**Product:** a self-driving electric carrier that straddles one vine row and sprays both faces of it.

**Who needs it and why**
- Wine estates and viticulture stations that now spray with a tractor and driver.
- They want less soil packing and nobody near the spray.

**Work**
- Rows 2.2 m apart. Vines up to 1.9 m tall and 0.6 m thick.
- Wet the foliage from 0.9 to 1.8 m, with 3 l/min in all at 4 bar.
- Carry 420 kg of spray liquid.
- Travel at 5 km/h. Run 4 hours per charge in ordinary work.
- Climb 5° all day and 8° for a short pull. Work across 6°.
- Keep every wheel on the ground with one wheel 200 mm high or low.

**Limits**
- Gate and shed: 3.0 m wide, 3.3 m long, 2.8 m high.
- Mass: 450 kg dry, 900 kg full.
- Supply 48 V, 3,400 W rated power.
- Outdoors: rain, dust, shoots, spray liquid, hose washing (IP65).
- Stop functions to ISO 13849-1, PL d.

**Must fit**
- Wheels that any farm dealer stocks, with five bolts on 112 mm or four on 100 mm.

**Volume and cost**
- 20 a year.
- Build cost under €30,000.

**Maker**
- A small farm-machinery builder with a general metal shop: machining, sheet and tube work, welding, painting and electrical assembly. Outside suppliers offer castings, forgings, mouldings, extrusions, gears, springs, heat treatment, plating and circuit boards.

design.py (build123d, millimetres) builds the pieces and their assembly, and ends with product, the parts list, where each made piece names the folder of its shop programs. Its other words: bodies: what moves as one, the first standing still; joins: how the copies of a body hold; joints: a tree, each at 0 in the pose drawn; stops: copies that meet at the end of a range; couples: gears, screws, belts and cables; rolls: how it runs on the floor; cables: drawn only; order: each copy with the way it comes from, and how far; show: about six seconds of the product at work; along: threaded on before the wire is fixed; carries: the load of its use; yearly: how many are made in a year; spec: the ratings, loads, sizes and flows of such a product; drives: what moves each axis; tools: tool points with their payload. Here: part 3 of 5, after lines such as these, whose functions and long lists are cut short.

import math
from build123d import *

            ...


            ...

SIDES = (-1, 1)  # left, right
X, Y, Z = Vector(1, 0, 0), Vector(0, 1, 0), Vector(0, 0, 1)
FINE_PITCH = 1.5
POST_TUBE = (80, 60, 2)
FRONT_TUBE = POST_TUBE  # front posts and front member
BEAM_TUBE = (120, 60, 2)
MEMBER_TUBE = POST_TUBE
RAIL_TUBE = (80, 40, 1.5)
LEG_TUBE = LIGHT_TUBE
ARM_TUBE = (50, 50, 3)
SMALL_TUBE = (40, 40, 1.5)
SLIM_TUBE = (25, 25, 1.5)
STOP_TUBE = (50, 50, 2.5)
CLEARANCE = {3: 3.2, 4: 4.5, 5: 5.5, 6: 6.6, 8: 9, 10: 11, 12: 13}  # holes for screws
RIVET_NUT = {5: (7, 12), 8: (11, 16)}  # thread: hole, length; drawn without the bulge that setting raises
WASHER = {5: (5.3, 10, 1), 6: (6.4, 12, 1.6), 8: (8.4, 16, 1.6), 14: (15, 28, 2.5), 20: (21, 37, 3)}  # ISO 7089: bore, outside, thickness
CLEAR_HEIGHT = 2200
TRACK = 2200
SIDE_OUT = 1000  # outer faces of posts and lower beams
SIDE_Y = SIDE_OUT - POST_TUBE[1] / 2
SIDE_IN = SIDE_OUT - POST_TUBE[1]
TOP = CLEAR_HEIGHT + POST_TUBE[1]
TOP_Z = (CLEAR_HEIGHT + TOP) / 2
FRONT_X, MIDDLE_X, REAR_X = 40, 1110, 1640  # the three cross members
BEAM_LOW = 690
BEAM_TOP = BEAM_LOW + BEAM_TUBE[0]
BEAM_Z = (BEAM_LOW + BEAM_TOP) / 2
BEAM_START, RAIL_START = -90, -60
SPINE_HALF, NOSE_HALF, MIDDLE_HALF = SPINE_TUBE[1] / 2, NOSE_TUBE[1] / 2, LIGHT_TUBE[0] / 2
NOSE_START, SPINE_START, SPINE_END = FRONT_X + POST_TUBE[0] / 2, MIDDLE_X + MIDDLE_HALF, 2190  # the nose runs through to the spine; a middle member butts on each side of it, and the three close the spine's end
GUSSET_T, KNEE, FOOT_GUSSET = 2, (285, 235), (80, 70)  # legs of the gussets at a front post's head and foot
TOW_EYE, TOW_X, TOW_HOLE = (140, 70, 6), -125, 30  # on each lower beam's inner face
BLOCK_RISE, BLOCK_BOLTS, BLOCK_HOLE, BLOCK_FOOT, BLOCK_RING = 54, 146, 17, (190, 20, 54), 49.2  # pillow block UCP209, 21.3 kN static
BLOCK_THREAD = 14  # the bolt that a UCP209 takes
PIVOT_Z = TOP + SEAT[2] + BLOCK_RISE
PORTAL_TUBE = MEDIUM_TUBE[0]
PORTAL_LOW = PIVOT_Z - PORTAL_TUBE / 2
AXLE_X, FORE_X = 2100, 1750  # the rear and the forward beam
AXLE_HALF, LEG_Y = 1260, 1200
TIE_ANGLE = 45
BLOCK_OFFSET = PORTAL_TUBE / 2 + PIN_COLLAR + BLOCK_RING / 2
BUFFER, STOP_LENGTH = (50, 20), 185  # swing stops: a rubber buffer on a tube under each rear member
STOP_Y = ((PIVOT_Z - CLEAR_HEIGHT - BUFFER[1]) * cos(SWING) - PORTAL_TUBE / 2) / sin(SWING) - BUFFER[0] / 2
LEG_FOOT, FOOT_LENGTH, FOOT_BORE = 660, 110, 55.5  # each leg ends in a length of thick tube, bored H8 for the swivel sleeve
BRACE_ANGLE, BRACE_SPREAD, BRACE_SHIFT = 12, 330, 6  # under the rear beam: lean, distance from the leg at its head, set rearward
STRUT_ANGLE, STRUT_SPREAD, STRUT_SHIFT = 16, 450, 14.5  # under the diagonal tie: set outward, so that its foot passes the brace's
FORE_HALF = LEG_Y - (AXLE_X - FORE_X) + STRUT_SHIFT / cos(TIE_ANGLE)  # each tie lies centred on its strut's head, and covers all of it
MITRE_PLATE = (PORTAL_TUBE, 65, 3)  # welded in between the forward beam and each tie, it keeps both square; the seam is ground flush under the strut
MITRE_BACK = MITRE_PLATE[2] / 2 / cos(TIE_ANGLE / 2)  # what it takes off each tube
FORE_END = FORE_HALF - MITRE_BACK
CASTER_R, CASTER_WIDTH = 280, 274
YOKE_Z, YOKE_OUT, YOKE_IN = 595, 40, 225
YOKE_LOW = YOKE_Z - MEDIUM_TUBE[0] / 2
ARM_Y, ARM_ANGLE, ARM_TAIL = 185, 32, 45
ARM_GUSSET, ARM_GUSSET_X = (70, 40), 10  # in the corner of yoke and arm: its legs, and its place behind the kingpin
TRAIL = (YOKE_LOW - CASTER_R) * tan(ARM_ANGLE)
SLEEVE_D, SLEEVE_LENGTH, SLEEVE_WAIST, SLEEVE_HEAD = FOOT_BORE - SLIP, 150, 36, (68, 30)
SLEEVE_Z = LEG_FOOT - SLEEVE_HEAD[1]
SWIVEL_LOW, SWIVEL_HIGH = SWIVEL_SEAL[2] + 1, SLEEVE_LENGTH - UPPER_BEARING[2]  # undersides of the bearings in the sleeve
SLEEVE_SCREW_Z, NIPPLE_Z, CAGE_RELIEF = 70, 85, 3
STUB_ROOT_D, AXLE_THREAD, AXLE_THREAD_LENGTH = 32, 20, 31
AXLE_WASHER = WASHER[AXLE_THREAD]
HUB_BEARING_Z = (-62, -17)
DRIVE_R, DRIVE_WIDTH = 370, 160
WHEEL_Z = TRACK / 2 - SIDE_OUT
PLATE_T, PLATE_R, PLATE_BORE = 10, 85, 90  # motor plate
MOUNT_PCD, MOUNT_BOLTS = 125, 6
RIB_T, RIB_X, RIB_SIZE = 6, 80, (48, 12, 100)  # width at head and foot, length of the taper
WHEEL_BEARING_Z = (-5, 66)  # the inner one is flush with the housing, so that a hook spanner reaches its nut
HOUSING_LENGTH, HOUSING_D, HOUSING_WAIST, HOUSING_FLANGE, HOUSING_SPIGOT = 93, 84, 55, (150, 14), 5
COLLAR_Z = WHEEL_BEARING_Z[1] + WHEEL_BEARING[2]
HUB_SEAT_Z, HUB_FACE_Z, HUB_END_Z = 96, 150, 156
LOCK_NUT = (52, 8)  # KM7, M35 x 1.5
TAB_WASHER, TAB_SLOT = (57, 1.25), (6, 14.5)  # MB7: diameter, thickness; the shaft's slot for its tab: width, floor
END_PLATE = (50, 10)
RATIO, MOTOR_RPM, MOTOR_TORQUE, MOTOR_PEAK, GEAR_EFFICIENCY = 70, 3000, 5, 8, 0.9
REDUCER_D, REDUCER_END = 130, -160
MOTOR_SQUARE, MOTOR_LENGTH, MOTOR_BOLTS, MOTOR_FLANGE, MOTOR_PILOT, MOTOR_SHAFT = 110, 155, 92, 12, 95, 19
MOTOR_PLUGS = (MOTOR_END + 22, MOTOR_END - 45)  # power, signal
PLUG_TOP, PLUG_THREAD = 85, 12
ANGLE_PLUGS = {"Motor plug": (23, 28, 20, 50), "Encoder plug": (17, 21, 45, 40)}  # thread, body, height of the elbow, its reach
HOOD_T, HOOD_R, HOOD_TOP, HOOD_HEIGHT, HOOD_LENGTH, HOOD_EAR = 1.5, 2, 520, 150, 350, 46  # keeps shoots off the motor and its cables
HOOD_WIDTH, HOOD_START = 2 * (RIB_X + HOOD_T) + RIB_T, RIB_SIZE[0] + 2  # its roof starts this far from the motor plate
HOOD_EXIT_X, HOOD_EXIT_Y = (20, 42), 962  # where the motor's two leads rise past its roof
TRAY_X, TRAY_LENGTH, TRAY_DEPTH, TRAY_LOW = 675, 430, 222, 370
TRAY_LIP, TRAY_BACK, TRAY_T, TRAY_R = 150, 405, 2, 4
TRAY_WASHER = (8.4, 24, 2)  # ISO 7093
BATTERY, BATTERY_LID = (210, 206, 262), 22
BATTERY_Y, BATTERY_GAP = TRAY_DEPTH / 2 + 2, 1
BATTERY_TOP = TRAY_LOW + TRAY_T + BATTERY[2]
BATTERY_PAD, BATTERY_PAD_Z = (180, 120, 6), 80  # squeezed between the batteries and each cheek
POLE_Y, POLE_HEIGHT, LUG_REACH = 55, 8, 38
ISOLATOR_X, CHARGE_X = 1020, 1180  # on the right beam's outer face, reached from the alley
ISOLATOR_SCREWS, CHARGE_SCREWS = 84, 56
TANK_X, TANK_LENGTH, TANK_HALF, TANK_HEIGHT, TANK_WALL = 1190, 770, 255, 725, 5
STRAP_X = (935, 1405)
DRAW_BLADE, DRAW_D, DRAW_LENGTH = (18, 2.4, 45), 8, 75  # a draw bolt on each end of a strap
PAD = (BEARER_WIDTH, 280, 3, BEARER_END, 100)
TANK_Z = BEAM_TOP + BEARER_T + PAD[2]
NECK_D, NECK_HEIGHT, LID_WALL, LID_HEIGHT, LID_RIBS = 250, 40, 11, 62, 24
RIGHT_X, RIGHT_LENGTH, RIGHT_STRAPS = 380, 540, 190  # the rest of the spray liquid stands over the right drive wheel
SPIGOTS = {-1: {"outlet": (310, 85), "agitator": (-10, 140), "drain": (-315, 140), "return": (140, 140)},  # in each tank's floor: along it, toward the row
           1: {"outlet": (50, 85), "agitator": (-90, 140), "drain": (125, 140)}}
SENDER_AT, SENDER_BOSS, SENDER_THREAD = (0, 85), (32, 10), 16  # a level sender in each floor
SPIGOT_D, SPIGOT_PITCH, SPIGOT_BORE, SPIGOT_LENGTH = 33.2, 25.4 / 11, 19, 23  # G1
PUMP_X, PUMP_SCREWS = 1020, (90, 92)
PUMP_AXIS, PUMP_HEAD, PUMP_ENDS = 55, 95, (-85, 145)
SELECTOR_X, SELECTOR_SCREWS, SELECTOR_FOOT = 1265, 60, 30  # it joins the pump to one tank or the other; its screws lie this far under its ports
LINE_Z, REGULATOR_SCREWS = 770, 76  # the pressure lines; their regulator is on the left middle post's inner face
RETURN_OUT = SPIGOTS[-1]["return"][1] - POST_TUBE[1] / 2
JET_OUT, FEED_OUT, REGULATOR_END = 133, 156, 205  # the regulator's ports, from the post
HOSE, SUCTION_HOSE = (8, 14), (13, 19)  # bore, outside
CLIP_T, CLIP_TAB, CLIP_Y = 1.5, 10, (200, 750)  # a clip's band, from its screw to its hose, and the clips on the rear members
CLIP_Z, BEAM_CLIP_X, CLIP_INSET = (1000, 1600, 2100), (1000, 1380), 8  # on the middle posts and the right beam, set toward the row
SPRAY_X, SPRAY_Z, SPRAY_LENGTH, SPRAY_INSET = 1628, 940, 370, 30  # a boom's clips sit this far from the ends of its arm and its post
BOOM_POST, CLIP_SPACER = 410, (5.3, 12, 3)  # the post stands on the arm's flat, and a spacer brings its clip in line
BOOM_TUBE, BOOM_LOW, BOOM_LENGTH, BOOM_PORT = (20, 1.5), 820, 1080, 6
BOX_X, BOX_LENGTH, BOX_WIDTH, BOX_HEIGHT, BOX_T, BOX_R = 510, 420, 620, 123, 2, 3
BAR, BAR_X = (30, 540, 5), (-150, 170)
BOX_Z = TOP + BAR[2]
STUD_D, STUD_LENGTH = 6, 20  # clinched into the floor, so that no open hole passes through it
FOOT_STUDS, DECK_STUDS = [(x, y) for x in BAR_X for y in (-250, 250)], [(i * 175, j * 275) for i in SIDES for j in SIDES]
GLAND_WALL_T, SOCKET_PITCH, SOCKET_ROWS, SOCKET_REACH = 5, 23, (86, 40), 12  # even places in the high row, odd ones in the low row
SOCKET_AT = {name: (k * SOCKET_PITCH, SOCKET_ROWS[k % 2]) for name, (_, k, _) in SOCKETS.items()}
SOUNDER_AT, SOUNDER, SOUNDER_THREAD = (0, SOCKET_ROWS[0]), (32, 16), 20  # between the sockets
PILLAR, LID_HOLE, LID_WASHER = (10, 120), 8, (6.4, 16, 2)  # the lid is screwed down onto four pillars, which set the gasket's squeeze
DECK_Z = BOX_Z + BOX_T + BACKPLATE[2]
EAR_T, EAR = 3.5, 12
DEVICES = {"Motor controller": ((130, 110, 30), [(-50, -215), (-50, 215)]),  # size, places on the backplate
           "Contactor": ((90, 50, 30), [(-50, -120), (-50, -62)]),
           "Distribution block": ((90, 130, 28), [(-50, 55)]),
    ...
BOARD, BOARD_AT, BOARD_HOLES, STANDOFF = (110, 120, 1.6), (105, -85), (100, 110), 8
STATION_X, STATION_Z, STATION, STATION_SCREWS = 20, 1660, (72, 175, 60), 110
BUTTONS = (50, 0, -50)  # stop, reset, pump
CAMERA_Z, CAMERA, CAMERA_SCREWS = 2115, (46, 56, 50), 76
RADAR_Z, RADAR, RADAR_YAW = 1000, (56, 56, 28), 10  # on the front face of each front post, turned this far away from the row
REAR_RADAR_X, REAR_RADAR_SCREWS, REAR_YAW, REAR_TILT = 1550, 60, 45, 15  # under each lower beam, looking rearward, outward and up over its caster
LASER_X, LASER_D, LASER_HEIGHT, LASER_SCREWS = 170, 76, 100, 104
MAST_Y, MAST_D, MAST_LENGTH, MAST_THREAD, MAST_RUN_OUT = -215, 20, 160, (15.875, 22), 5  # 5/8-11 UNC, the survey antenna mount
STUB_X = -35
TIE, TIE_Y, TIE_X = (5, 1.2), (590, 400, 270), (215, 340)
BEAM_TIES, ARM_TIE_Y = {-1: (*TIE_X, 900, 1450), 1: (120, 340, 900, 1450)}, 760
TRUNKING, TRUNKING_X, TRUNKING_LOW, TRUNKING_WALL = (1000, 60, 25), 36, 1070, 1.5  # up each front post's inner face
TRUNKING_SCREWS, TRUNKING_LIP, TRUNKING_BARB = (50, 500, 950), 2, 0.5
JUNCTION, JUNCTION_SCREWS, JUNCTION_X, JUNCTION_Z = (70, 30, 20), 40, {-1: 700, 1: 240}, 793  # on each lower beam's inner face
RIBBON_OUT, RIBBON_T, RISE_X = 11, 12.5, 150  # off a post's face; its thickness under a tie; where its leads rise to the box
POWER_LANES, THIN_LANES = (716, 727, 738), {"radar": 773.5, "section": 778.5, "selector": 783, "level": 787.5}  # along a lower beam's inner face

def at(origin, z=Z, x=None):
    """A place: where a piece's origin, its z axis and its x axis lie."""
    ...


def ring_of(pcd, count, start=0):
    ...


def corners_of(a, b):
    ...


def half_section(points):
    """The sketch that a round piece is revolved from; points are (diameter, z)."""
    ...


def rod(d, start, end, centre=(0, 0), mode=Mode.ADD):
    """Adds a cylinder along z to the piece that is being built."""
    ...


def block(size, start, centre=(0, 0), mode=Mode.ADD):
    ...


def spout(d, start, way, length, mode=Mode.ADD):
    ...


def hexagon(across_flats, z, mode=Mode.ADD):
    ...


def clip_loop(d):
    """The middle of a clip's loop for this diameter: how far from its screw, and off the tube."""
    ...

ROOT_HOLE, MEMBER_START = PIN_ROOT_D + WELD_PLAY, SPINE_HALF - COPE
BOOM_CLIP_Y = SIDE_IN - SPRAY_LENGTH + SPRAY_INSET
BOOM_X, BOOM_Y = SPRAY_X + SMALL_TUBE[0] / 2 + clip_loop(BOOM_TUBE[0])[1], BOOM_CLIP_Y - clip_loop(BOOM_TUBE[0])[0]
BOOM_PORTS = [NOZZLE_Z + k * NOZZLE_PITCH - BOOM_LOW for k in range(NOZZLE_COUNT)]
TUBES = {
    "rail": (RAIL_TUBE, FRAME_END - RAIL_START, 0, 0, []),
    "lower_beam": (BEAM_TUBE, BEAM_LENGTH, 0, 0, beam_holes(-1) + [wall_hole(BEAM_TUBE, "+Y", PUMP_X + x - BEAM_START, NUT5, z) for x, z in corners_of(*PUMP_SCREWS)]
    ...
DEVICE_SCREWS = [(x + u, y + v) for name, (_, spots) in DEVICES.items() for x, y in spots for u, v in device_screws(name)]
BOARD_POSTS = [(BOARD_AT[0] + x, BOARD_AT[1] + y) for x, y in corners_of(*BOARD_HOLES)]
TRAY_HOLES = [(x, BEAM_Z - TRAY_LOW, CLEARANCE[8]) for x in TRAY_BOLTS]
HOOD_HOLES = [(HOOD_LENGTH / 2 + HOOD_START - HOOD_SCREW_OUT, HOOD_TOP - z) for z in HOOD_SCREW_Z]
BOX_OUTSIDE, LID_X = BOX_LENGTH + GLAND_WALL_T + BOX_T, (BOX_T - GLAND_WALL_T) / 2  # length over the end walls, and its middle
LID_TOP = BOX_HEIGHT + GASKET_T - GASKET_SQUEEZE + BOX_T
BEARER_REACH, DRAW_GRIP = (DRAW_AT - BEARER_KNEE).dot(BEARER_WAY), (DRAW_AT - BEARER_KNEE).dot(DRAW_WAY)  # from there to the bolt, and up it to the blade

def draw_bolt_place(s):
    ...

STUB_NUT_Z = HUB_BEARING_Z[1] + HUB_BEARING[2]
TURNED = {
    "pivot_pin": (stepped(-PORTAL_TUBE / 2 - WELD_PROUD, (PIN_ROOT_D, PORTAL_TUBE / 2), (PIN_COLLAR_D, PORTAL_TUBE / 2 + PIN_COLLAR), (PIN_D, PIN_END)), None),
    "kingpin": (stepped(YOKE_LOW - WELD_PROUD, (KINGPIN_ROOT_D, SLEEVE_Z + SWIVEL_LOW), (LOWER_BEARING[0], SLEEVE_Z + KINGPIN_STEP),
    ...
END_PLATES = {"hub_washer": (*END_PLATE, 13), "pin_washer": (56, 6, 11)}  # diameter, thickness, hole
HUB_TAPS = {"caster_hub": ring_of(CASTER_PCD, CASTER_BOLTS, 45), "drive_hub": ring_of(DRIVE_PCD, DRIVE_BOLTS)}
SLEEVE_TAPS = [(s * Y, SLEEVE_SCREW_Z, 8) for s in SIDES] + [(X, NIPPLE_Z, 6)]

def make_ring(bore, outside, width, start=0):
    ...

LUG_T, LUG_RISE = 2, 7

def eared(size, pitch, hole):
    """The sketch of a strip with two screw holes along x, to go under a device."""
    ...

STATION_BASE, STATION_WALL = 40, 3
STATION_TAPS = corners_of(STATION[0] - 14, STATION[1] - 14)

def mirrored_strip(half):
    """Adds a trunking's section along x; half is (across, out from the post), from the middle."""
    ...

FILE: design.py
def make_trunking_lid():
    """Its barbs snap under the trunking's lips."""
    half, t, top = TRUNKING[1] / 2, TRUNKING_WALL, TRUNKING[2] - TRUNKING_WALL
    lip = half - t - TRUNKING_LIP
    with BuildPart() as lid:
        mirrored_strip([(lip - 1, top), (lip - 1, top - 4), (lip - 0.2, top - 4), (lip + TRUNKING_BARB, top - t - 0.3), (lip, top - t), (lip, top), (half, top), (half, top + t)])
    return lid.part


def make_laser():
    with BuildPart() as laser:
        extrude(eared(60, LASER_SCREWS, 5.5), EAR_T)
        revolve(half_section([(0, 0), (LASER_D, 0), (LASER_D, 55), (LASER_D - 8, 58), (LASER_D - 18, LASER_HEIGHT - 10), (LASER_D - 14, LASER_HEIGHT - 8), (LASER_D - 18, LASER_HEIGHT), (0, LASER_HEIGHT)]), Axis.Z)
        spout(14, (0, 0, 25), Y, LASER_D / 2 + 12)
    return laser.part


def make_satellite_antenna():
    with BuildPart() as antenna:
        revolve(half_section([(0, 0), (28, 0), (30, 8), (90, 10), (92, 18), (70, 28), (0, 32)]), Axis.Z)
        rod(MAST_THREAD[0], 0, MAST_THREAD[1] + 2, mode=Mode.SUBTRACT)
        rod(MAST_THREAD[0] + 1, 0, MAST_RUN_OUT, mode=Mode.SUBTRACT)
    return antenna.part


def make_stub_antenna():
    with BuildPart() as antenna:
        revolve(half_section([(0, 0), (28, 0), (28, 8), (14, 14), (10, 46), (0, 48)]), Axis.Z)
    return antenna.part


def make_cable_tie(tube, *bundles):
    """Round a tube that lies along z, and over bundles of leads on its faces: (x, y, width, depth)."""
    width, depth, wall = tube
    with BuildPart() as tie:
        for grow, mode in ((TIE[1], Mode.ADD), (0, Mode.SUBTRACT)):
            with BuildSketch():
                RectangleRounded(width + 2 * grow, depth + 2 * grow, 2 * wall + grow)
                for x, y, a, b in bundles:
                    with Locations((x, y)):
                        RectangleRounded(a + 2 * grow, b + 2 * grow, 2 + grow)
            extrude(amount=TIE[0] / 2, both=True, mode=mode)
    return tie.part


def make_top_tie(): return make_cable_tie(FRONT_TUBE, (FRONT_TUBE[0] / 2, 0, 17, 24), (TRUNKING_X - FRONT_X - 3, FRONT_TUBE[1] / 2, 64, 2 * RIBBON_T))
def make_beam_tie(): return make_cable_tie(BEAM_TUBE, (4, BEAM_TUBE[1] / 2, 90, 2 * RIBBON_T))
def make_arm_tie(): return make_cable_tie(SMALL_TUBE, (SMALL_TUBE[0] / 2, 0, 9, 8))


BARB_GRIP, BARB_LENGTH, BORE_D = 1, 18, 6
BARB_D, SUCTION_BARB_D = HOSE[0] + BARB_GRIP, SUCTION_HOSE[0] + BARB_GRIP
VALVE_REACH, SELECTOR_REACH, JET_REACH, SUCTION_BORE, JET_BORE = 115, 50, 40, 10, 1.5
SPIGOT_Z = TANK_Z - SPIGOT_LENGTH
VALVE_DROP, JET_DROP = SPIGOT_Z - BEAM_Z, SPIGOT_Z - LINE_Z
COCK, DRAIN_COCK = (22, 18, SUCTION_BORE, -28), (30, 26, SPIGOT_BORE, -34)  # a valve's plug: diameter, length, bore, and its height on a spigot
STEM_D, STEM_END, DRAIN_BODY, DRAIN_TAIL = 9, 28, 46, 100
ACTUATOR, SECTION_Z, SECTION_LEAD = (44, 44, 40), 32, 45  # a motor valve's gear case; a section valve's plug above its ports, and its lead from its axis
UNION_FLANGE, UNION_NECK, UNION_GAP, UNION_GASKET = (30, 3), 26, 2, 2.5  # a fitting stays still while its nut squeezes a flat gasket
UNION_SEAT = -UNION_GAP - UNION_FLANGE[1]


def union_end(drop):
    """Adds a fitting's flange and neck to the piece that is being built; z = 0 is the end of the tank's spigot."""
    rod(UNION_FLANGE[0], UNION_SEAT, -UNION_GAP)
    rod(UNION_NECK, -drop, UNION_SEAT)


def make_union_nut():
    with BuildPart() as nut:
        extrude(hexagon(41, UNION_SEAT - 3), 22)
        rod(SPIGOT_D, -1, 20, mode=Mode.SUBTRACT)
        rod(UNION_FLANGE[0] + 0.2, UNION_SEAT, 0, mode=Mode.SUBTRACT)
        rod(UNION_NECK + 0.4, UNION_SEAT - 3, 0, mode=Mode.SUBTRACT)
    return nut.part


def make_union_gasket(): return make_ring(SPIGOT_BORE, UNION_FLANGE[0], UNION_GASKET, -UNION_GAP)


def cock_plug(cock, centre, stem=STEM_END, play=0, mode=Mode.ADD):
    """Adds a valve's plug with its stem along y, or with play cuts the seat for them."""
    d, length = cock[:2]
    spout(d + play, Vector(centre) - Y * (length + play) / 2, Y, length + play, mode)
    spout(STEM_D + play, centre, Y, stem, mode)


def cock_seat(cock, centre, stem=STEM_END):
    cock_plug(cock, centre, stem, 0.06, Mode.SUBTRACT)


def make_tank_valve():
    """Outlet elbow, plug valve and strainer in one line."""
    line, centre = Vector(0, 0, -VALVE_DROP), Z * COCK[3]
    with BuildPart() as valve:
        union_end(VALVE_DROP)
        rod(30, -VALVE_DROP - 15, -13)
        spout(28, line, -X, VALVE_REACH - 25)
        spout(SUCTION_BARB_D, line, -X, VALVE_REACH)
        rod(44, -VALVE_DROP - 70, -VALVE_DROP, (-65, 0))
        spout(16, centre, Y, STEM_END - 1)
        rod(SUCTION_BORE, -VALVE_DROP, 0, mode=Mode.SUBTRACT)
        spout(SUCTION_BORE, line + X * SUCTION_BORE / 2, -X, VALVE_REACH + SUCTION_BORE, Mode.SUBTRACT)
        cock_seat(COCK, centre)
    return valve.part


def make_drain_cock():
    """Full bore; its tail is the coupling for a hose to the collecting tank."""
    centre = Z * DRAIN_COCK[3]
    with BuildPart() as cock:
        union_end(DRAIN_TAIL)
        rod(DRAIN_BODY, DRAIN_COCK[3] - 21, -13)
        rod(UNION_NECK + 6, 6 - DRAIN_TAIL, 14 - DRAIN_TAIL)
        spout(16, centre, Y, STEM_END - 1)
        rod(SPIGOT_BORE, -DRAIN_TAIL, 0, mode=Mode.SUBTRACT)
        cock_seat(DRAIN_COCK, centre)
    return cock.part


def valve_lever(cock, way):
    """A valve's plug with its stem and lever; its bore and the lever point this way."""
    centre = Z * cock[3]
    with BuildPart() as lever:
        cock_plug(cock, centre)
        with Locations(at(centre + Y * (STEM_END + 3), way, Y)):
            block((6, 14, 55), -8)
        spout(cock[2], centre - way * cock[0], way, 2 * cock[0], Mode.SUBTRACT)
    return lever.part


def make_valve_lever(): return valve_lever(COCK, -Z)  # open
def make_drain_lever(): return valve_lever(DRAIN_COCK, -X)  # shut


def floor_elbow(top):
    """Adds an elbow that stands up through a spigot to this height, with its barb toward +x."""
    union_end(JET_DROP + 10)
    rod(SPIGOT_BORE - 1, -UNION_GAP, top)
    spout(BARB_D, (0, 0, -JET_DROP), X, JET_REACH)
    spout(BORE_D, (0, 0, -JET_DROP), X, JET_REACH, Mode.SUBTRACT)


def make_agitator():
    """Venturi jet that drives the liquid along the tank's floor."""
    jet = SPIGOT_LENGTH + 25
    with BuildPart() as agitator:
        floor_elbow(jet + 10)
        rod(BORE_D + 2, -JET_DROP - BORE_D, jet + 5, mode=Mode.SUBTRACT)
        spout(JET_BORE, (0, 0, jet), -X, SPIGOT_BORE, Mode.SUBTRACT)
    return agitator.part


def make_return_elbow():
    """Lets the relief valve's overflow into the tank with no jet in its way."""
    top = SPIGOT_LENGTH + TANK_WALL
    with BuildPart() as elbow:
        floor_elbow(top)
        rod(SUCTION_BORE + 2, -JET_DROP - BORE_D, top, mode=Mode.SUBTRACT)
    return elbow.part


SELECTOR_PORTS = {"selector out": X, "selector left": -X, "selector right": Z}
SELECTOR_LEAD = Vector(0, THIN_LANES["selector"] - BEAM_Z, -ACTUATOR[1] / 2)


def make_selector():
    """Three-way motor valve about its plug; z runs out from the beam and y up."""
    with BuildPart() as valve:
        with BuildSketch(Plane.XY.offset(-PUMP_AXIS)):
            with Locations((0, -SELECTOR_FOOT)):
                add(eared(20, SELECTOR_SCREWS, 5.5))
            with Locations((0, -SELECTOR_FOOT / 3)):
                Rectangle(30, SELECTOR_FOOT + 12)
        extrude(amount=EAR_T)
        block((24, 20, PUMP_AXIS), -PUMP_AXIS)
        spout(36, -Y * 18, Y, 40)
        with Locations(at(Y * 22, Y, X)):
            block(ACTUATOR, 0)
        for way in SELECTOR_PORTS.values():
            spout(22, (0, 0, 0), way, SELECTOR_REACH - BARB_LENGTH - 2)
            spout(SUCTION_BARB_D, (0, 0, 0), way, SELECTOR_REACH)
        for way in SELECTOR_PORTS.values():
            spout(SUCTION_BORE, (0, 0, 0), way, SELECTOR_REACH, Mode.SUBTRACT)
        cock_seat(COCK, (0, 0, 0))
    return valve.part


def make_selector_core():
    """T-ported; as drawn, the pump draws from the left tank."""
    with BuildPart() as core:
        cock_plug(COCK, (0, 0, 0))
        spout(SUCTION_BORE, -X * COCK[0], X, 2 * COCK[0], Mode.SUBTRACT)
        rod(SUCTION_BORE, -COCK[0], 0, mode=Mode.SUBTRACT)
    return core.part


BOOM_FOOT, BOOM_GRIP = BOOM_LOW - LINE_Z, 20
SECTION_WAYS = [Vector(s * sin(45), cos(45), 0) for s in SIDES]


def make_section_valve():
    """The pressure line always runs through its two barbs; its plug lets it up into the boom."""
    with BuildPart() as valve:
        rod(32, -14, BOOM_FOOT + BOOM_GRIP)
        with Locations(at((0, 18, SECTION_Z), Y, X)):
            block(ACTUATOR, 0)
        spout(20, Z * SECTION_Z, Y, 18)
        for way in SECTION_WAYS:
            spout(BARB_D, (0, 0, 0), way, JET_REACH)
        for way in SECTION_WAYS:
            spout(BORE_D, (0, 0, 0), way, JET_REACH, Mode.SUBTRACT)
        rod(SUCTION_BORE, -BORE_D, BOOM_FOOT, mode=Mode.SUBTRACT)
        rod(BOOM_TUBE[0], BOOM_FOOT, BOOM_FOOT + BOOM_GRIP, mode=Mode.SUBTRACT)
        cock_seat(COCK, Z * SECTION_Z)
    return valve.part


def make_section_core():
    """Shut, as it is without power."""
    with BuildPart() as core:
        cock_plug(COCK, Z * SECTION_Z)
        spout(SUCTION_BORE, (-COCK[0], 0, SECTION_Z), X, 2 * COCK[0], Mode.SUBTRACT)
    return core.part


PUMP_OUTLET = Vector(PUMP_HEAD, BEAM_Z - LINE_Z, FEED_OUT)

def make_pump():
    """Diaphragm pump: motor toward -x, suction port on the head's end, and a pressure elbow; z runs out from the beam, y down."""
    foot = Vector(PUMP_OUTLET.X, PUMP_OUTLET.Y, PUMP_AXIS)
    with BuildPart() as pump:
        block((PUMP_SCREWS[0] + 16, PUMP_SCREWS[1] + 16, EAR_T), 0)
        block((70, 40, PUMP_AXIS), 0)
        spout(76, (PUMP_ENDS[0], 0, PUMP_AXIS), X, 140)
        spout(92, (55, 0, PUMP_AXIS), X, 65)
        spout(SUCTION_BARB_D, (PUMP_ENDS[1], 0, PUMP_AXIS), -X, 25)
        spout(20, foot, Z, FEED_OUT - PUMP_AXIS + 10)
        spout(BARB_D, PUMP_OUTLET, X, JET_REACH)
        spout(BORE_D, PUMP_OUTLET, X, JET_REACH, Mode.SUBTRACT)
        spout(SUCTION_BORE, foot, Z, FEED_OUT - PUMP_AXIS + BORE_D, Mode.SUBTRACT)
        spout(SUCTION_BORE, (PUMP_ENDS[1], 0, PUMP_AXIS), -X, PUMP_ENDS[1] - PUMP_HEAD, Mode.SUBTRACT)
        for centre in corners_of(*PUMP_SCREWS):
            rod(5.5, 0, EAR_T, centre, Mode.SUBTRACT)
    return pump.part


REGULATOR_PORTS = {"return": (Z * RETURN_OUT, -Y), "jet": (Z * JET_OUT, -Y), "feed": (Z * FEED_OUT, -Y), "booms": (Z * (REGULATOR_END - JET_REACH), Z)}  # root and way of each barb


def make_regulator():
    """Manifold with knob, gauge and relief valve, which is lifted off its seat as at work; z runs out from the post, x up and y rearward."""
    with BuildPart() as regulator:
        extrude(eared(32, REGULATOR_SCREWS, 5.5), EAR_T)
        rod(32, 0, REGULATOR_END - BARB_LENGTH - 3)
        spout(26, Z * RETURN_OUT, Y, 25)
        spout(40, Z * RETURN_OUT + Y * 25, Y, 22)  # knob
        spout(14, Z * (FEED_OUT + 6), Y, 20)
        spout(52, Z * (FEED_OUT + 6) + Y * 20, Y, 20)  # gauge
        for root, way in REGULATOR_PORTS.values():
            spout(BARB_D, root, way, JET_REACH)
        for root, way in REGULATOR_PORTS.values():
            spout(BORE_D, root, way, JET_REACH, Mode.SUBTRACT)
        rod(SUCTION_BORE + 2, JET_OUT - BORE_D, REGULATOR_END - JET_REACH + BORE_D, mode=Mode.SUBTRACT)
        rod(BORE_D + 1, RETURN_OUT - BORE_D, JET_OUT, mode=Mode.SUBTRACT)  # the relief valve's seat
    return regulator.part


NOZZLE_REACH, SADDLE_X, SADDLE_LUGS, SADDLE_SLIT = 46, -20, 16, 1.5


def make_nozzle():
    """Its saddle is clamped round the boom, along z, over a port; the tip looks along x, with the anti-drip valve under it."""
    with BuildPart() as nozzle:
        rod(BOOM_TUBE[0] + 10, -12, 12)
        spout(16, (0, 0, 0), X, NOZZLE_REACH)
        spout(22, X * (NOZZLE_REACH - 14), X, 12)
        rod(14, -22, 0, (23, 0))
        block((14, SADDLE_LUGS, 14), -7, (SADDLE_X + 2, 0))
        rod(BOOM_TUBE[0], -12, 12, mode=Mode.SUBTRACT)
        block((30, SADDLE_SLIT, 24), -12, (SADDLE_X, 0), Mode.SUBTRACT)
        for d, way in ((CLEARANCE[4], Y), (4, -Y)):
            spout(d, X * SADDLE_X, way, SADDLE_LUGS / 2, Mode.SUBTRACT)
        spout(BOOM_PORT - 1, (0, 0, 0), X, NOZZLE_REACH - 2, Mode.SUBTRACT)
        spout(1, (0, 0, 0), X, NOZZLE_REACH, Mode.SUBTRACT)
    return nozzle.part


def make_boom_cap():
    """z = 0 is the boom's end."""
    with BuildPart() as cap:
        rod(BOOM_TUBE[0] + 3, -BOOM_GRIP, 1.5)
        rod(BOOM_TUBE[0], -BOOM_GRIP, 0, mode=Mode.SUBTRACT)
    return cap.part


def make_ear_clamp(hose):
    """Pinched shut round a hose on its barb."""
    with BuildPart() as clamp:
        rod(hose[1] + 1.2, -3.5, 3.5)
        block((5, 4, 7), -3.5, (hose[1] / 2 + 1.5, 0))
        rod(hose[0] + BARB_GRIP, -3.5, 3.5, mode=Mode.SUBTRACT)  # drawn with the hose's wall inside it
    return clamp.part


HOSE_LOOPS = {1: HOSE[1], -1: SUCTION_HOSE[1]}


def make_hose_clip(loops):
    """Rubber-lined clip with a loop of this diameter on each of these sides; z = 0 is the tube's face at the screw, and the hoses run along y."""
    with BuildPart() as clip:
        rod(12, 0, CLIP_T)
        for s, d in loops.items():
            reach, rise = clip_loop(d)
            block((reach, 12, CLIP_T), 0, (s * reach / 2, 0))
            spout(d + 2 * CLIP_T, (s * reach, -6, rise), Y, 12)
            spout(d, (s * reach, -6, rise), Y, 12, Mode.SUBTRACT)
        rod(5.3, 0, CLIP_T, mode=Mode.SUBTRACT)
    return clip.part


# ================================================================ places; where a piece is on both sides, the left copies come first
def both(place):
    return [place(s) for s in SIDES]


def within(frames, *places):
    """The same places in each of several frames."""
    return [frame * place for frame in frames for place in places]


def spots(points, z):
    return [Pos(x, y, z) for x, y in points]


def diagonal(s):
    """Along a tie, toward its leg."""
    return Vector(cos(TIE_ANGLE), s * sin(TIE_ANGLE), 0)


def leaning(head, toward, angle):
    return at(head, toward * sin(angle) - Z * cos(angle), toward * cos(angle) + Z * sin(angle))


def strut_place(s):
    return leaning(Vector(AXLE_X, s * LEG_Y, PORTAL_LOW) - diagonal(s) * STRUT_SPREAD + Vector(-sin(TIE_ANGLE), s * cos(TIE_ANGLE), 0) * STRUT_SHIFT, diagonal(s), STRUT_ANGLE)


def folder_of(name):
    return name.lower().replace(" ", "_")


def nut_seats(d, hosts):
    """The copy and the place of each hole for a rivet nut of that thread in these tubes."""
    return [(f"{host}-{k}", place * at(mouth, -way)) for host in hosts for k, place in enumerate(P[host], 1)
            for mouth, way, hole, _ in TUBES[folder_of(host)][4] if hole == RIVET_NUT[d][0]]


def ear_screws(frames, pitch):
    return within(frames, *[Pos(s * pitch / 2, 0, EAR_T) for s in SIDES])


def tube_end(piece):
    return within(P[piece], Pos(Z=TUBES[folder_of(piece)][1]))


def barb(copy, place, tip, way, ear):
    """The copy that a barb is on, and its tip; a clamp's ear points the way of ear."""
    return copy, place * at(tip, way, ear)


FLIP = Rot(X=180)
SIDE_NAME = {-1: "left", 1: "right"}
DRIVES = both(lambda s: at((0, s * SIDE_OUT, DRIVE_R), s * Y, -s * X))
SWIVELS = both(lambda s: Pos(AXLE_X, s * LEG_Y, 0))
SLEEVES = within(SWIVELS, Pos(Z=SLEEVE_Z))
CASTER_AXLES = both(lambda s: at((AXLE_X + TRAIL, s * LEG_Y, CASTER_R), s * Y, -s * X))
CASTER_WHEELS = within(CASTER_AXLES, Rot(Z=-45))
PIVOTS = [at((x, 0, PIVOT_Z), X, Y) for x in (FORE_X, AXLE_X)]
BLOCKS = within(PIVOTS, Pos(Z=BLOCK_OFFSET))
BLOCK_FEET = within(BLOCKS, *[at((s * BLOCK_BOLTS / 2, BLOCK_FOOT[1] - BLOCK_RISE, 0), Y) for s in SIDES])
TRAYS = both(lambda s: at((TRAY_X, s * (SIDE_OUT + TRAY_DEPTH / 2), TRAY_LOW), Z, s * X))
TRAY_FIXINGS = within(TRAYS, *[at((x, TRAY_T - TRAY_DEPTH / 2, z), Y) for x, z, _ in TRAY_HOLES])
BEAMS = both(lambda s: at((BEAM_START, s * SIDE_Y, BEAM_Z), X, s * Z))
HOODS = both(lambda s: at((0, s * (SIDE_OUT - PLATE_T - HOOD_START - HOOD_LENGTH / 2), HOOD_TOP), -Z, s * Y))
ISOLATOR_AT, CHARGE_AT = (at((x, SIDE_OUT, BEAM_Z), Y, -X) for x in (ISOLATOR_X, CHARGE_X))
FORE_BATTERY_X, AFT_BATTERY_X = both(lambda i: TRAY_X + i * (BATTERY[0] + BATTERY_GAP) / 2)
BATTERIES = [at((x, s * (SIDE_OUT + BATTERY_Y), TRAY_LOW + TRAY_T), Z, way) for s in SIDES for x, way in ((FORE_BATTERY_X, -X), (AFT_BATTERY_X, X))]
POLE_Z = BATTERY_TOP + POLE_HEIGHT
POLE_IN, POLE_OUT = both(lambda i: SIDE_OUT + BATTERY_Y + i * POLE_Y)
MINUS_TURN = 25  # the left minus lug points this far inward, so that its cable passes the plus pole
PLUS_POLES = [at((FORE_BATTERY_X, -POLE_OUT, POLE_Z), Z, -X), at((AFT_BATTERY_X, POLE_OUT, POLE_Z), Z, X)]
MINUS_POLES = [at((AFT_BATTERY_X, -POLE_OUT, POLE_Z), Z, (-cos(MINUS_TURN), sin(MINUS_TURN), 0)), at((FORE_BATTERY_X, POLE_OUT, POLE_Z), Z, -X)]
TANKS = [Pos(TANK_X, -SIDE_Y, TANK_Z), at((RIGHT_X, SIDE_Y, TANK_Z), Z, -X)]
CRADLES = [Pos(x, -SIDE_Y, TANK_Z) for x in STRAP_X] + [Pos(RIGHT_X + s * RIGHT_STRAPS, SIDE_Y, TANK_Z) for s in SIDES]
DRAW_BOLTS = within(CRADLES, *both(draw_bolt_place))
BOX, DECK = Pos(BOX_X, 0, BOX_Z), Pos(BOX_X, 0, DECK_Z)
GLAND_X = BOX_X - BOX_LENGTH / 2 - GLAND_WALL_T
STATIONS = both(lambda s: at((STATION_X, s * SIDE_OUT, STATION_Z), s * Y, -s * X))
STOP_BUTTONS = within(STATIONS, Pos(0, BUTTONS[0], STATION[2]))
RESET_BUTTON, PUMP_SWITCH = (STATIONS[0] * Pos(0, y, STATION[2]) for y in BUTTONS[1:])
RADARS = both(lambda s: at((FRONT_X - POST_TUBE[0] / 2, s * SIDE_Y, RADAR_Z), -X, s * Z))
REAR_RADARS = both(lambda s: at((REAR_RADAR_X, s * SIDE_Y, BEAM_LOW), -Z, (cos(REAR_YAW), s * sin(REAR_YAW), 0)))
TRUNKINGS = both(lambda s: at((TRUNKING_X, s * SIDE_IN, TRUNKING_LOW), -s * Y, Z))
JUNCTIONS = both(lambda s: at((JUNCTION_X[s], s * SIDE_IN, JUNCTION_Z), -s * Y, X))
SOCKET_PLACES = {name: at((GLAND_X, y, BOX_Z + z), -X, Z) for name, (y, z) in SOCKET_AT.items()}
CAMERA_AT = at((FRONT_X - POST_TUBE[0] / 2, -SIDE_Y, CAMERA_Z), -X, Z)
LASER_AT = at((LASER_X, 0, CLEAR_HEIGHT), -Z, -X)
PUMP_AT = at((PUMP_X, -SIDE_IN, BEAM_Z), Y, X)
SELECTOR_AT = at((SELECTOR_X, PUMP_AXIS - SIDE_IN, BEAM_Z), Y, -X)
OUTLETS, DRAINS, JET_SPIGOTS, RETURNS = ([tank * Pos(*SPIGOTS[s][port], -SPIGOT_LENGTH) for s, tank in zip(SIDES, TANKS) if port in SPIGOTS[s]]
                                         for port in ("outlet", "drain", "agitator", "return"))
JETS = [Pos(spigot.position) for spigot in JET_SPIGOTS]  # both barbs point rearward
REGULATOR_AT = at((BOOM_X, -SIDE_IN, LINE_Z), Y, Z)
SECTIONS = both(lambda s: at((BOOM_X, s * BOOM_Y, LINE_Z), Z, (s, 1, 0)))
BOOMS = both(lambda s: at((BOOM_X, s * BOOM_Y, BOOM_LOW), Z, -s * Y))
NOZZLES = within(BOOMS, *[Pos(Z=z) for z in BOOM_PORTS])
SPRAY_FACE, SPRAY_TOP = SPRAY_X + SMALL_TUBE[0] / 2, SPRAY_Z + SMALL_TUBE[1] / 2
BOOM_CLIPS = [at((SPRAY_FACE, s * BOOM_CLIP_Y, z), X, -s * Y) for s in SIDES for z in (SPRAY_Z, SPRAY_TOP + BOOM_POST - SPRAY_INSET)]
CLIP_X, CLIP_SIDE = REAR_X - POST_TUBE[0] / 2, SIDE_Y - CLIP_INSET
CLIPS = ([at((CLIP_X, *spot), -X, way) for s in SIDES for spot, way in [((s * CLIP_SIDE, z), -s * Y) for z in CLIP_Z] + [((s * y, TOP_Z), -Z) for y in CLIP_Y]]
         + [at((x, CLIP_SIDE, BEAM_TOP), Z, -Y) for x in BEAM_CLIP_X])
BARBS = {
    "pump out": barb("Pump-1", PUMP_AT, PUMP_OUTLET + X * JET_REACH, X, Y),
    **{port: barb("Regulator-1", REGULATOR_AT, root + way * JET_REACH, way, -X) for port, (root, way) in REGULATOR_PORTS.items()},
    "tank return": barb("Return elbow-1", RETURNS[0], (JET_REACH, 0, -JET_DROP), X, -Z),
    **{f"{side} jet": barb(f"Agitator-{k + 1}", JETS[k], (JET_REACH, 0, -JET_DROP), X, -Z) for k, side in enumerate(SIDE_NAME.values())},
    **{f"{side} {port}": barb(f"Section valve-{k + 1}", SECTIONS[k], way * JET_REACH, way, -Z)
       for k, side in enumerate(SIDE_NAME.values()) for port, way in zip(("section in", "section on"), SECTION_WAYS)}}
SUCTION_BARBS = {
    **{f"{side} outlet": barb(f"Tank valve-{k + 1}", OUTLETS[k], (-VALVE_REACH, 0, -VALVE_DROP), -X, -Z) for k, side in enumerate(SIDE_NAME.values())},
    **{port: barb("Selector-1", SELECTOR_AT, way * SELECTOR_REACH, way, -Y) for port, way in SELECTOR_PORTS.items()},
    "pump in": barb("Pump-1", PUMP_AT, (PUMP_ENDS[1], 0, PUMP_AXIS), X, Y)}
LID_AT = BOX * Pos(LID_X, 0, LID_TOP) * FLIP
STUD_ENDS = [p * FLIP for p in within([BOX], *spots(FOOT_STUDS, -BAR[2]))]
STATION_FIXINGS = within(STATIONS, *[Pos(0, s * STATION_SCREWS / 2, STATION_WALL) for s in SIDES])
ARM_WAY = Vector(sin(ARM_ANGLE), 0, -cos(ARM_ANGLE))
GUSSET_INSET = 8  # keeps a gusset on the flat of the tube

P = {
    "Lower beam": BEAMS[:1],
    "Right beam": BEAMS[1:],
    "Left post": [at((FRONT_X, -SIDE_Y, BEAM_TOP), Z, X)],
    "Right post": [at((FRONT_X, SIDE_Y, BEAM_TOP), Z, -X)],
    "Middle post": [Pos(REAR_X, -SIDE_Y, BEAM_LOW)],
    "Right middle post": [Pos(REAR_X, SIDE_Y, BEAM_LOW)],
    "Rail": both(lambda s: at((RAIL_START, s * (SIDE_OUT + RAIL_TUBE[1] / 2), TOP - RAIL_TUBE[0] / 2), X, Z)),
    "Front member": [at((FRONT_X, -SIDE_IN, TOP_Z), Y, X)],
    "Middle member": both(lambda s: at((MIDDLE_X, s * NOSE_HALF, TOP_Z), s * Y, Z)),
    "Rear member": both(lambda s: at((REAR_X, s * MEMBER_START, TOP_Z), s * Y, X)),
    "Joint plate": [Pos(REAR_X, 0, TOP), Pos(REAR_X, 0, CLEAR_HEIGHT) * FLIP],
    "Nose": [at((NOSE_START, 0, TOP_Z), X, Z)],
    "Spine": [at((SPINE_START, 0, TOP_Z), X, Z)],
    "Knee": both(lambda s: at((NOSE_START - GUSSET_INSET - s * GUSSET_T / 2, s * SIDE_IN, CLEAR_HEIGHT), s * X, -s * Y)),
    "Foot gusset": both(lambda s: at((FRONT_X - POST_TUBE[0] / 2, s * (SIDE_OUT - GUSSET_INSET) - GUSSET_T / 2, BEAM_TOP), Y, -X)),
    "Motor plate": within(DRIVES, Pos(Z=-PLATE_T)),
    "Motor rib": [at((x + s * RIB_T / 2, s * (SIDE_OUT - PLATE_T), BEAM_LOW), -s * X, -s * Y) for s in SIDES for x in (-RIB_X, RIB_X)],
    "Motor hood": HOODS,
    "Hood strip": HOODS,
    "Hood screw": within(HOODS, *[at((x, i * HOOD_WIDTH / 2, z), i * Y) for i in SIDES for x, z in HOOD_HOLES]),
    "Tow eye": both(lambda s: at((TOW_X, s * SIDE_IN, BEAM_Z), -s * Y, X)),
    "Stop lug": both(lambda s: at((REAR_X - MEMBER_TUBE[0] / 2, s * STOP_Y, CLEAR_HEIGHT - STOP_TUBE[0] / 2), X, Z)),
    "Stop buffer": both(lambda s: Pos(FORE_X, s * STOP_Y, CLEAR_HEIGHT)),
    "Spray arm": both(lambda s: at((SPRAY_X, s * SIDE_IN, SPRAY_Z), -s * Y, X)),
    "Boom post": both(lambda s: Pos(SPRAY_FACE - CLIP_SPACER[2] - SLIM_TUBE[0] / 2, s * BOOM_CLIP_Y, SPRAY_TOP)),
    "Pivot seat": [Pos(x + BLOCK_OFFSET, 0, TOP) for x in (FORE_X, AXLE_X)],
    "Box bar": [Pos(BOX_X + x, 0, TOP) for x in BAR_X],
    "Tank bearer": CRADLES,
    "Mast": [Pos(FRONT_X, MAST_Y, TOP)],
    # pendulum axle
    "Axle beam": [at((AXLE_X, -AXLE_HALF, PIVOT_Z), Y, X)],
    **{name: [Pos(x, 0, PORTAL_LOW + PORTAL_TUBE), Pos(x, 0, PORTAL_LOW) * FLIP] for name, x in (("Axle doubler", AXLE_X), ("Fore doubler", FORE_X))},
    "Fore beam": [at((FORE_X, -FORE_END, PIVOT_Z), Y, X)],
    "Tie": both(lambda s: at((FORE_X, s * FORE_HALF, PIVOT_Z), diagonal(s), (sin(TIE_ANGLE), -s * cos(TIE_ANGLE), 0)) * Pos(Z=MITRE_BACK)),
    "Mitre plate": both(lambda s: at((FORE_X, s * FORE_HALF, PIVOT_Z), diagonal(s) + s * Y, Z) * Pos(Z=-MITRE_PLATE[2] / 2)),
    "Pivot pin": PIVOTS,
    "Leg": within(SWIVELS, Pos(Z=LEG_FOOT + FOOT_LENGTH)),
    "Leg foot": within(SWIVELS, Pos(Z=LEG_FOOT)),
    "Brace": both(lambda s: leaning((AXLE_X + BRACE_SHIFT, s * (LEG_Y - BRACE_SPREAD), PORTAL_LOW), s * Y, BRACE_ANGLE)),
    "Left strut": [strut_place(-1)],
    "Right strut": [strut_place(1)],
    "Block housing": BLOCKS,
    "Block insert": BLOCKS,
    "Pin washer": within(BLOCKS, Pos(Z=BLOCK_RING / 2)),
    "Pin bolt": within(BLOCKS, Pos(Z=BLOCK_RING / 2 + END_PLATES["pin_washer"][1])),
    "Block washer": BLOCK_FEET,
    "Block bolt": within(BLOCK_FEET, Pos(Z=WASHER[BLOCK_THREAD][2])),
    # casters
    "Yoke": both(lambda s: at((AXLE_X, s * (LEG_Y + YOKE_OUT), YOKE_Z), -s * Y, Z)),
    "Kingpin": SWIVELS,
    "Caster arm": both(lambda s: at((AXLE_X, s * (LEG_Y - ARM_Y), YOKE_LOW), ARM_WAY, (-cos(ARM_ANGLE), 0, -sin(ARM_ANGLE)))),
    "Arm gusset": both(lambda s: at((AXLE_X + ARM_GUSSET_X + s * GUSSET_T / 2, s * (LEG_Y - ARM_Y + ARM_TUBE[1] / 2), YOKE_LOW), -s * X, s * Y)),
    "Stub axle": CASTER_AXLES,
    "Swivel sleeve": SLEEVES,
    **{name: within(SLEEVES, Pos(Z=SWIVEL_LOW)) for name in ("Lower cone", "Lower cup")},
    **{name: within(SLEEVES, Pos(Z=SLEEVE_LENGTH) * FLIP) for name in ("Upper cone", "Upper cup")},
    "Swivel seal": SLEEVES,
    "Swivel washer": within(SLEEVES, Pos(Z=SLEEVE_LENGTH)),
    "Swivel nut": within(SLEEVES, Pos(Z=SLEEVE_LENGTH + AXLE_WASHER[2])),
    "Sleeve screw": within(SLEEVES, *[at(way * LEG_TUBE[0] / 2 + Z * z, way) for way, z, _ in SLEEVE_TAPS[:-1]]),
    "Grease nipple": within(SLEEVES, at((SLEEVE_D / 2, 0, NIPPLE_Z), X)),
    "Caster hub": CASTER_WHEELS,
    "Hub inner ring": within(CASTER_AXLES, *[Pos(Z=z) for z in HUB_BEARING_Z]),
    "Hub outer ring": within(CASTER_AXLES, *[Pos(Z=z) for z in HUB_BEARING_Z]),
    "Hub spacer": CASTER_AXLES,
    "Axle washer": within(CASTER_AXLES, Pos(Z=STUB_NUT_Z)),
    "Axle nut": within(CASTER_AXLES, Pos(Z=STUB_NUT_Z + AXLE_WASHER[2])),
    "Dust cap": CASTER_AXLES,
    "Caster rim": CASTER_WHEELS,
    "Caster tyre": CASTER_AXLES,
    "Caster bolt": within(CASTER_WHEELS, *spots(HUB_TAPS["caster_hub"], 0)),
    # wheel drives
    **{name: DRIVES for name in ("Bearing housing", "Wheel shaft", "Drive hub", "Reducer case", "Reducer output", "Reducer input",
                                 "Motor stator", "Motor rotor", "Brake magnet", "Brake disc", "Encoder", "Encoder disc", "Motor cap", "Brake lever", "Brake switch")},
    **{name: [at((drive * Pos(0, PLUG_TOP, z)).position, Z, (x, s * HOOD_EXIT_Y - (drive * Pos(Z=z)).position.Y, 0)) for s, drive in zip(SIDES, DRIVES)]
       for name, z, x in zip(ANGLE_PLUGS, MOTOR_PLUGS, HOOD_EXIT_X)},
    "Wheel cone": within(DRIVES, Pos(Z=WHEEL_BEARING_Z[0]), Pos(Z=COLLAR_Z) * FLIP),
    "Wheel cup": within(DRIVES, Pos(Z=WHEEL_BEARING_Z[0]), Pos(Z=COLLAR_Z) * FLIP),
    "Wheel seal": within(DRIVES, Pos(Z=HOUSING_LENGTH) * FLIP),
    "Tab washer": within(DRIVES, Pos(Z=WHEEL_BEARING_Z[0]) * FLIP),
    "Lock nut": within(DRIVES, Pos(Z=WHEEL_BEARING_Z[0] - TAB_WASHER[1] - LOCK_NUT[1])),
    "Mount bolt": within(DRIVES, *spots(ring_of(MOUNT_PCD, MOUNT_BOLTS), HOUSING_FLANGE[1])),
    "Motor screw": within(DRIVES, *[p * FLIP for p in spots(corners_of(MOTOR_BOLTS, MOTOR_BOLTS), REDUCER_END - MOTOR_FLANGE)]),
    "Hub washer": within(DRIVES, Pos(Z=HUB_END_Z)),
    "Hub bolt": within(DRIVES, Pos(Z=HUB_END_Z + END_PLATE[1])),
    "Drive rim": within(DRIVES, Pos(Z=WHEEL_Z)),
    "Drive tyre": both(lambda s: at((0, s * TRACK / 2, DRIVE_R), Y, X)),
    "Wheel bolt": within(DRIVES, *spots(HUB_TAPS["drive_hub"], HUB_FACE_Z)),
    # batteries
    "Tray": TRAYS,
    "Tray cheek": within(TRAYS, at((TRAY_LENGTH / 2, 0, 0), X, Y), at((-TRAY_LENGTH / 2 - TRAY_T, 0, 0), X, Y)),
    "Tray washer": TRAY_FIXINGS,
    "Tray bolt": within(TRAY_FIXINGS, Pos(Z=TRAY_WASHER[2])),
    "Battery pad": within(TRAYS, *[at((i * TRAY_LENGTH / 2, 0, BATTERY_PAD_Z), -i * X, Y) for i in (1, -1)]),
    "Isolator": [ISOLATOR_AT],
    "Charge socket": [CHARGE_AT],
    "Switch screw": ear_screws([ISOLATOR_AT], ISOLATOR_SCREWS) + ear_screws([CHARGE_AT], CHARGE_SCREWS),
    "Battery case": BATTERIES,
    "Battery cover": BATTERIES,
    "Lashing": TRAYS,
    "Pole fuse": PLUS_POLES,
    "Cable lug": [lug for s, minus in zip(SIDES, MINUS_POLES) for lug in (at((FORE_BATTERY_X, s * POLE_IN, POLE_Z), Z, X), at((AFT_BATTERY_X, s * POLE_IN, POLE_Z), Z, -X), minus)],
    **{name: within(BATTERIES, *[Pos(0, s * POLE_Y, BATTERY[2] + POLE_HEIGHT + LUG_T) for s in SIDES]) for name in ("Pole bolt", "Pole cap")},
    # sprayer
    "Tank pad": within(CRADLES, Pos(Z=-PAD[2])),
    "Tank": TANKS[:1],
    "Right tank": TANKS[1:],
    "Tank lid": within(TANKS, Pos(Z=TANK_HEIGHT + NECK_HEIGHT)),
    "Level sender": within(TANKS, Pos(*SENDER_AT, -SENDER_BOSS[1])),
    "Tank strap": CRADLES,
    "Strap bolt": DRAW_BOLTS,
    "Strap washer": within(DRAW_BOLTS, Pos(Z=-DRAW_GRIP) * FLIP),
    "Strap nut": within(DRAW_BOLTS, Pos(Z=-DRAW_GRIP - WASHER[DRAW_D][2]) * FLIP),
    **{name: OUTLETS for name in ("Tank valve", "Valve lever", "Valve nut")},
    **{name: DRAINS for name in ("Drain cock", "Drain lever", "Drain nut")},
    **{name: JETS for name in ("Agitator", "Agitator nut")},
    **{name: RETURNS for name in ("Return elbow", "Return nut")},
    "Union gasket": OUTLETS + DRAINS + JETS + RETURNS,
    **{name: [SELECTOR_AT] for name in ("Selector", "Selector core")},
    "Selector screw": ear_screws([SELECTOR_AT * Pos(0, -SELECTOR_FOOT, -PUMP_AXIS)], SELECTOR_SCREWS),
    "Regulator": [REGULATOR_AT],
    "Regulator screw": ear_screws([REGULATOR_AT], REGULATOR_SCREWS),
    "Pump": [PUMP_AT],
    "Pump screw": within([PUMP_AT], *spots(corners_of(*PUMP_SCREWS), EAR_T)),
    **{name: SECTIONS for name in ("Section valve", "Section core")},
    "Spray boom": BOOMS,
    "Boom cap": within(BOOMS, Pos(Z=BOOM_LENGTH)),
    "Nozzle": NOZZLES,
    "Nozzle screw": within(NOZZLES, at((SADDLE_X, SADDLE_LUGS / 2, 0), Y)),
    **{name: within([tip for _, tip in barbs.values()], Pos(Z=-BARB_LENGTH / 2)) for name, barbs in (("Hose clamp", BARBS), ("Suction clamp", SUCTION_BARBS))},
    "Hose clip": CLIPS,
    "Boom clip": BOOM_CLIPS,
    "Clip spacer": within(BOOM_CLIPS[1::2], Pos(Z=-CLIP_SPACER[2])),
    "Clip screw": within(CLIPS + BOOM_CLIPS, Pos(Z=CLIP_T)),
    # control box
    "Box body": [BOX],
    "Gland wall": [at((GLAND_X, 0, BOX_Z), X, Y)],
    "Box end": [at((BOX_X + BOX_LENGTH / 2, 0, BOX_Z), X, Y)],
    "Box lid": [LID_AT],
    "Lid gasket": [LID_AT * Pos(Z=BOX_T)],
    "Pillar": within([DECK], *spots(DECK_STUDS, 0)),
    "Lid washer": within([BOX], *spots(DECK_STUDS, LID_TOP)),
    "Lid screw": within([BOX], *spots(DECK_STUDS, LID_TOP + LID_WASHER[2])),
    "Backplate": [BOX * Pos(Z=BOX_T)],
    "Stud": within([BOX], *[p * FLIP for p in spots(FOOT_STUDS, BOX_T)], *spots(DECK_STUDS, 0)),
    "Stud washer": STUD_ENDS,
    "Stud nut": within(STUD_ENDS, Pos(Z=WASHER[STUD_D][2])),
    **{name: within([DECK], *spots(places, 0)) for name, (_, places) in DEVICES.items()},
    "Device screw": within([DECK], *spots(DEVICE_SCREWS, EAR_T)),
    "Spacer post": within([DECK], *spots(BOARD_POSTS, 0)),
    "Board": [DECK * Pos(*BOARD_AT, STANDOFF)],
    "Board screw": within([DECK], *spots(BOARD_POSTS, STANDOFF + BOARD[2])),
    **{f"{name} {half}": [place] for name, place in SOCKET_PLACES.items() for half in ("socket", "plug")},
    "Sounder": [at((GLAND_X, SOUNDER_AT[0], BOX_Z + SOUNDER_AT[1]), -X, Z)],
    # control station and sensors
    "Station base": STATIONS,
    "Sealing washer": STATION_FIXINGS,
    "Station screw": within(STATION_FIXINGS, Pos(Z=WASHER[5][2])),
    "Station gland": within(STATIONS, *[at((0, s * STATION[1] / 2, STATION_BASE / 2), s * Y, X) for s in SIDES]),
    "Station lid": STATIONS[:1],
    "Stop lid": STATIONS[1:],
    "Station lid screw": within(STATIONS, *spots(STATION_TAPS, STATION_BASE + 6)),
    "Stop button": STOP_BUTTONS,
    "Reset button": [RESET_BUTTON],
    "Pump switch": [PUMP_SWITCH],
    "Button nut": [RESET_BUTTON, PUMP_SWITCH, *STOP_BUTTONS],
    "Radar": RADARS,
    "Rear radar": REAR_RADARS,
    "Radar screw": ear_screws(RADARS, CAMERA_SCREWS) + ear_screws(REAR_RADARS, REAR_RADAR_SCREWS),
    "Camera": [CAMERA_AT],
    "Camera screw": ear_screws([CAMERA_AT], CAMERA_SCREWS),
    "Laser": [LASER_AT],
    "Laser screw": ear_screws([LASER_AT], LASER_SCREWS),
    "Satellite antenna": [Pos(FRONT_X, MAST_Y, TOP + MAST_LENGTH)],

    "Stub antenna": [Pos(STUB_X, -SIDE_OUT - RAIL_TUBE[1] / 2, TOP)],
    # harness
    **{name: TRUNKINGS for name in ("Trunking", "Trunking lid")},
    "Trunking screw": within(TRUNKINGS, *[Pos(x, 0, TRUNKING_WALL) for x in TRUNKING_SCREWS]),
    "Junction box": JUNCTIONS,
    "Junction screw": ear_screws(JUNCTIONS, JUNCTION_SCREWS),
    "Top tie": [at((FRONT_X, s * y, TOP_Z), Y, X) for s in SIDES for y in TIE_Y],
    "Beam tie": [at((x, s * SIDE_Y, BEAM_Z), s * X, Z) for s in SIDES for x in BEAM_TIES[s]],
    "Arm tie": both(lambda s: at((SPRAY_X, s * ARM_TIE_Y, SPRAY_Z), Y, -Z)),
}
RIVET_NUTS = {"Tray rivet nut": (8, ["Lower beam", "Right beam"]), "Pump rivet nut": (5, ["Lower beam"]), "Beam rivet nut": (5, ["Right beam"]), "Clip rivet nut": (5, ["Rear member", "Spray arm", "Boom post"]),
              "Post rivet nut": (5, ["Left post", "Right post", "Middle post", "Right middle post"]), "Laser rivet nut": (5, ["Nose"]), "Buffer rivet nut": (8, ["Stop lug"])}
P.update({name: [place for _, place in nut_seats(*seats)] for name, seats in RIVET_NUTS.items()})
P["Rail plug"] = within(P["Rail"], FLIP, Pos(Z=TUBES["rail"][1]))
P["Beam cap"] = within(BEAMS, FLIP)
P["Post cap"] = tube_end("Middle post") + tube_end("Right middle post")
P["Head cap"] = tube_end("Left post") + tube_end("Right post")
P["Post plug"] = within(P["Middle post"] + P["Right middle post"], FLIP)
P["Stop plug"] = within(P["Stop lug"], FLIP, Pos(Z=STOP_LENGTH))
P["Spine plug"] = tube_end("Spine")
P["Small plug"] = tube_end("Spray arm")
P["Slim plug"] = tube_end("Boom post")
P["Axle plug"] = within(P["Axle beam"], FLIP, Pos(Z=2 * AXLE_HALF))
P["Yoke plug"] = within(P["Yoke"], FLIP)
P["Yoke cap"] = tube_end("Yoke")
P["Arm plug"] = tube_end("Caster arm")


def placed(name, piece):
    return [place * piece for place in P[name]]


# ================================================================ the product
def all_of(*names):
    return [f"{name}-{k + 1}" for name in names for k in range(len(P[name]))]


def on(s, *names):
    """The copies of these pieces on one side."""
    halves = [(all_of(name), len(P[name]) // 2) for name in names]
    return [copy for copies, half in halves for copy in (copies[:half] if s < 0 else copies[half:])]


def place_of(copy):
    name, number = copy.rsplit("-", 1)
    return P[name][int(number) - 1]


def point(place, *local):
    return (place * Pos(*local)).position


def thread(male, d, pitch, start, end):
    return {"male": male, "d": d, "pitch": pitch, "from": list(start), "to": list(end)}


def tapped(d, pitch, centres, start, end):
    return [thread(False, d, pitch, (x, y, start), (x, y, end)) for x, y in centres]


def made(name, material, finish, **more):
    return {name: {"folder": folder_of(name), "material": material, "finish": finish, **more}}


def bought(name, what, finish, material, grams, **more):
    return {name: {"bought": what, "finish": finish, "material": material, "grams": grams, **more}}


PITCH = {3: 0.5, 4: 0.7, 5: 0.8, 6: 1, 8: 1.25, 10: 1.5, 12: 1.75, 14: 2, 16: FINE_PITCH, 20: FINE_PITCH}
AXLE_PITCH = 2.5


def through(taps, thickness):
    return [thread(False, d, PITCH[d], (x, y, thickness), (x, y, 0)) for x, y, d in taps]


def axle_thread(name):
    end = TURNED[name][0][-1][1]
    return [thread(True, AXLE_THREAD, AXLE_PITCH, (0, 0, end), (0, 0, end - AXLE_THREAD_LENGTH + 2))]


S355, S235, ALLOY = "structural steel S355", "mild steel S235", "aluminium 5052-H32"
GREY, BLACK, RIM = "#a3a8aa paint", "black plastic", "#c9cbcb paint"
TANK_HEAD = 0.07  # bar: the tank is vented, so only its own water presses on it
SPRAY_BAR = 6
WHEEL_TORQUE = round(MOTOR_TORQUE * RATIO * GEAR_EFFICIENCY)
PEAK_TORQUE = round(MOTOR_PEAK * RATIO * GEAR_EFFICIENCY)
MOTOR = "brushless servo motor 48 V 1570 W 3000 rpm 5 Nm IP65, with spring-applied 6 Nm brake, latching hand release with its switch, and 1024-line safety encoder"
REDUCER = "planetary reducer 70:1, size 130, 340 Nm rated, 610 Nm peak, 1000 Nm emergency stop, splined hollow output 6 x 26 x 32"
BATTERY_NAME = "LiFePO4 battery 12.8 V 80 Ah 1024 Wh, for four in series, with 150 A BMS protection, thermistor and carrying handle"
VALVE_NAME = "tank outlet with G1 union nut, quarter-turn valve and strainer"
DRAIN_NAME = "quarter-turn drain cock, 19 mm bore, with G1 union nut and hose coupling"
AGITATOR_NAME = "venturi tank agitator with G1 union nut and non-return valve, 1.95 l/min at 4 bar"
RETURN_NAME = "tank return elbow with G1 union nut"
SELECTOR_NAME = "three-way motor valve 24 V 5 W, two-wire, self-returning, IP67"
SECTION_NAME = "flow-through motor section valve 24 V 5 W, 10 bar, two-wire, shuts without power, with compression socket for 20 mm tube, IP67"
BLOCK_NAME = "pillow block bearing UCP209, ductile iron housing"
STATION_NAME = "control station enclosure IP66"
CONNECTOR_NAMES = {"Signal": "M12 connector, IP67", "Aerial": "TNC coaxial connector, IP67", "Power": "M23 connector, 40 A, 70 A peak, IP67",
                   "Battery": "single-pole battery connector 150 A, touch-proof, IP67"}
BUTTON_THREAD = [thread(True, 22, FINE_PITCH, (0, 0, -12), (0, 0, 0))]
FRAME_TUBES = ["Lower beam", "Right beam", "Left post", "Right post", "Middle post", "Right middle post", "Rail", "Front member", "Middle member", "Rear member", "Nose", "Spine",
               "Stop lug", "Spray arm", "Boom post", "Axle beam", "Fore beam", "Tie", "Leg", "Leg foot", "Brace", "Left strut", "Right strut", "Yoke", "Caster arm"]
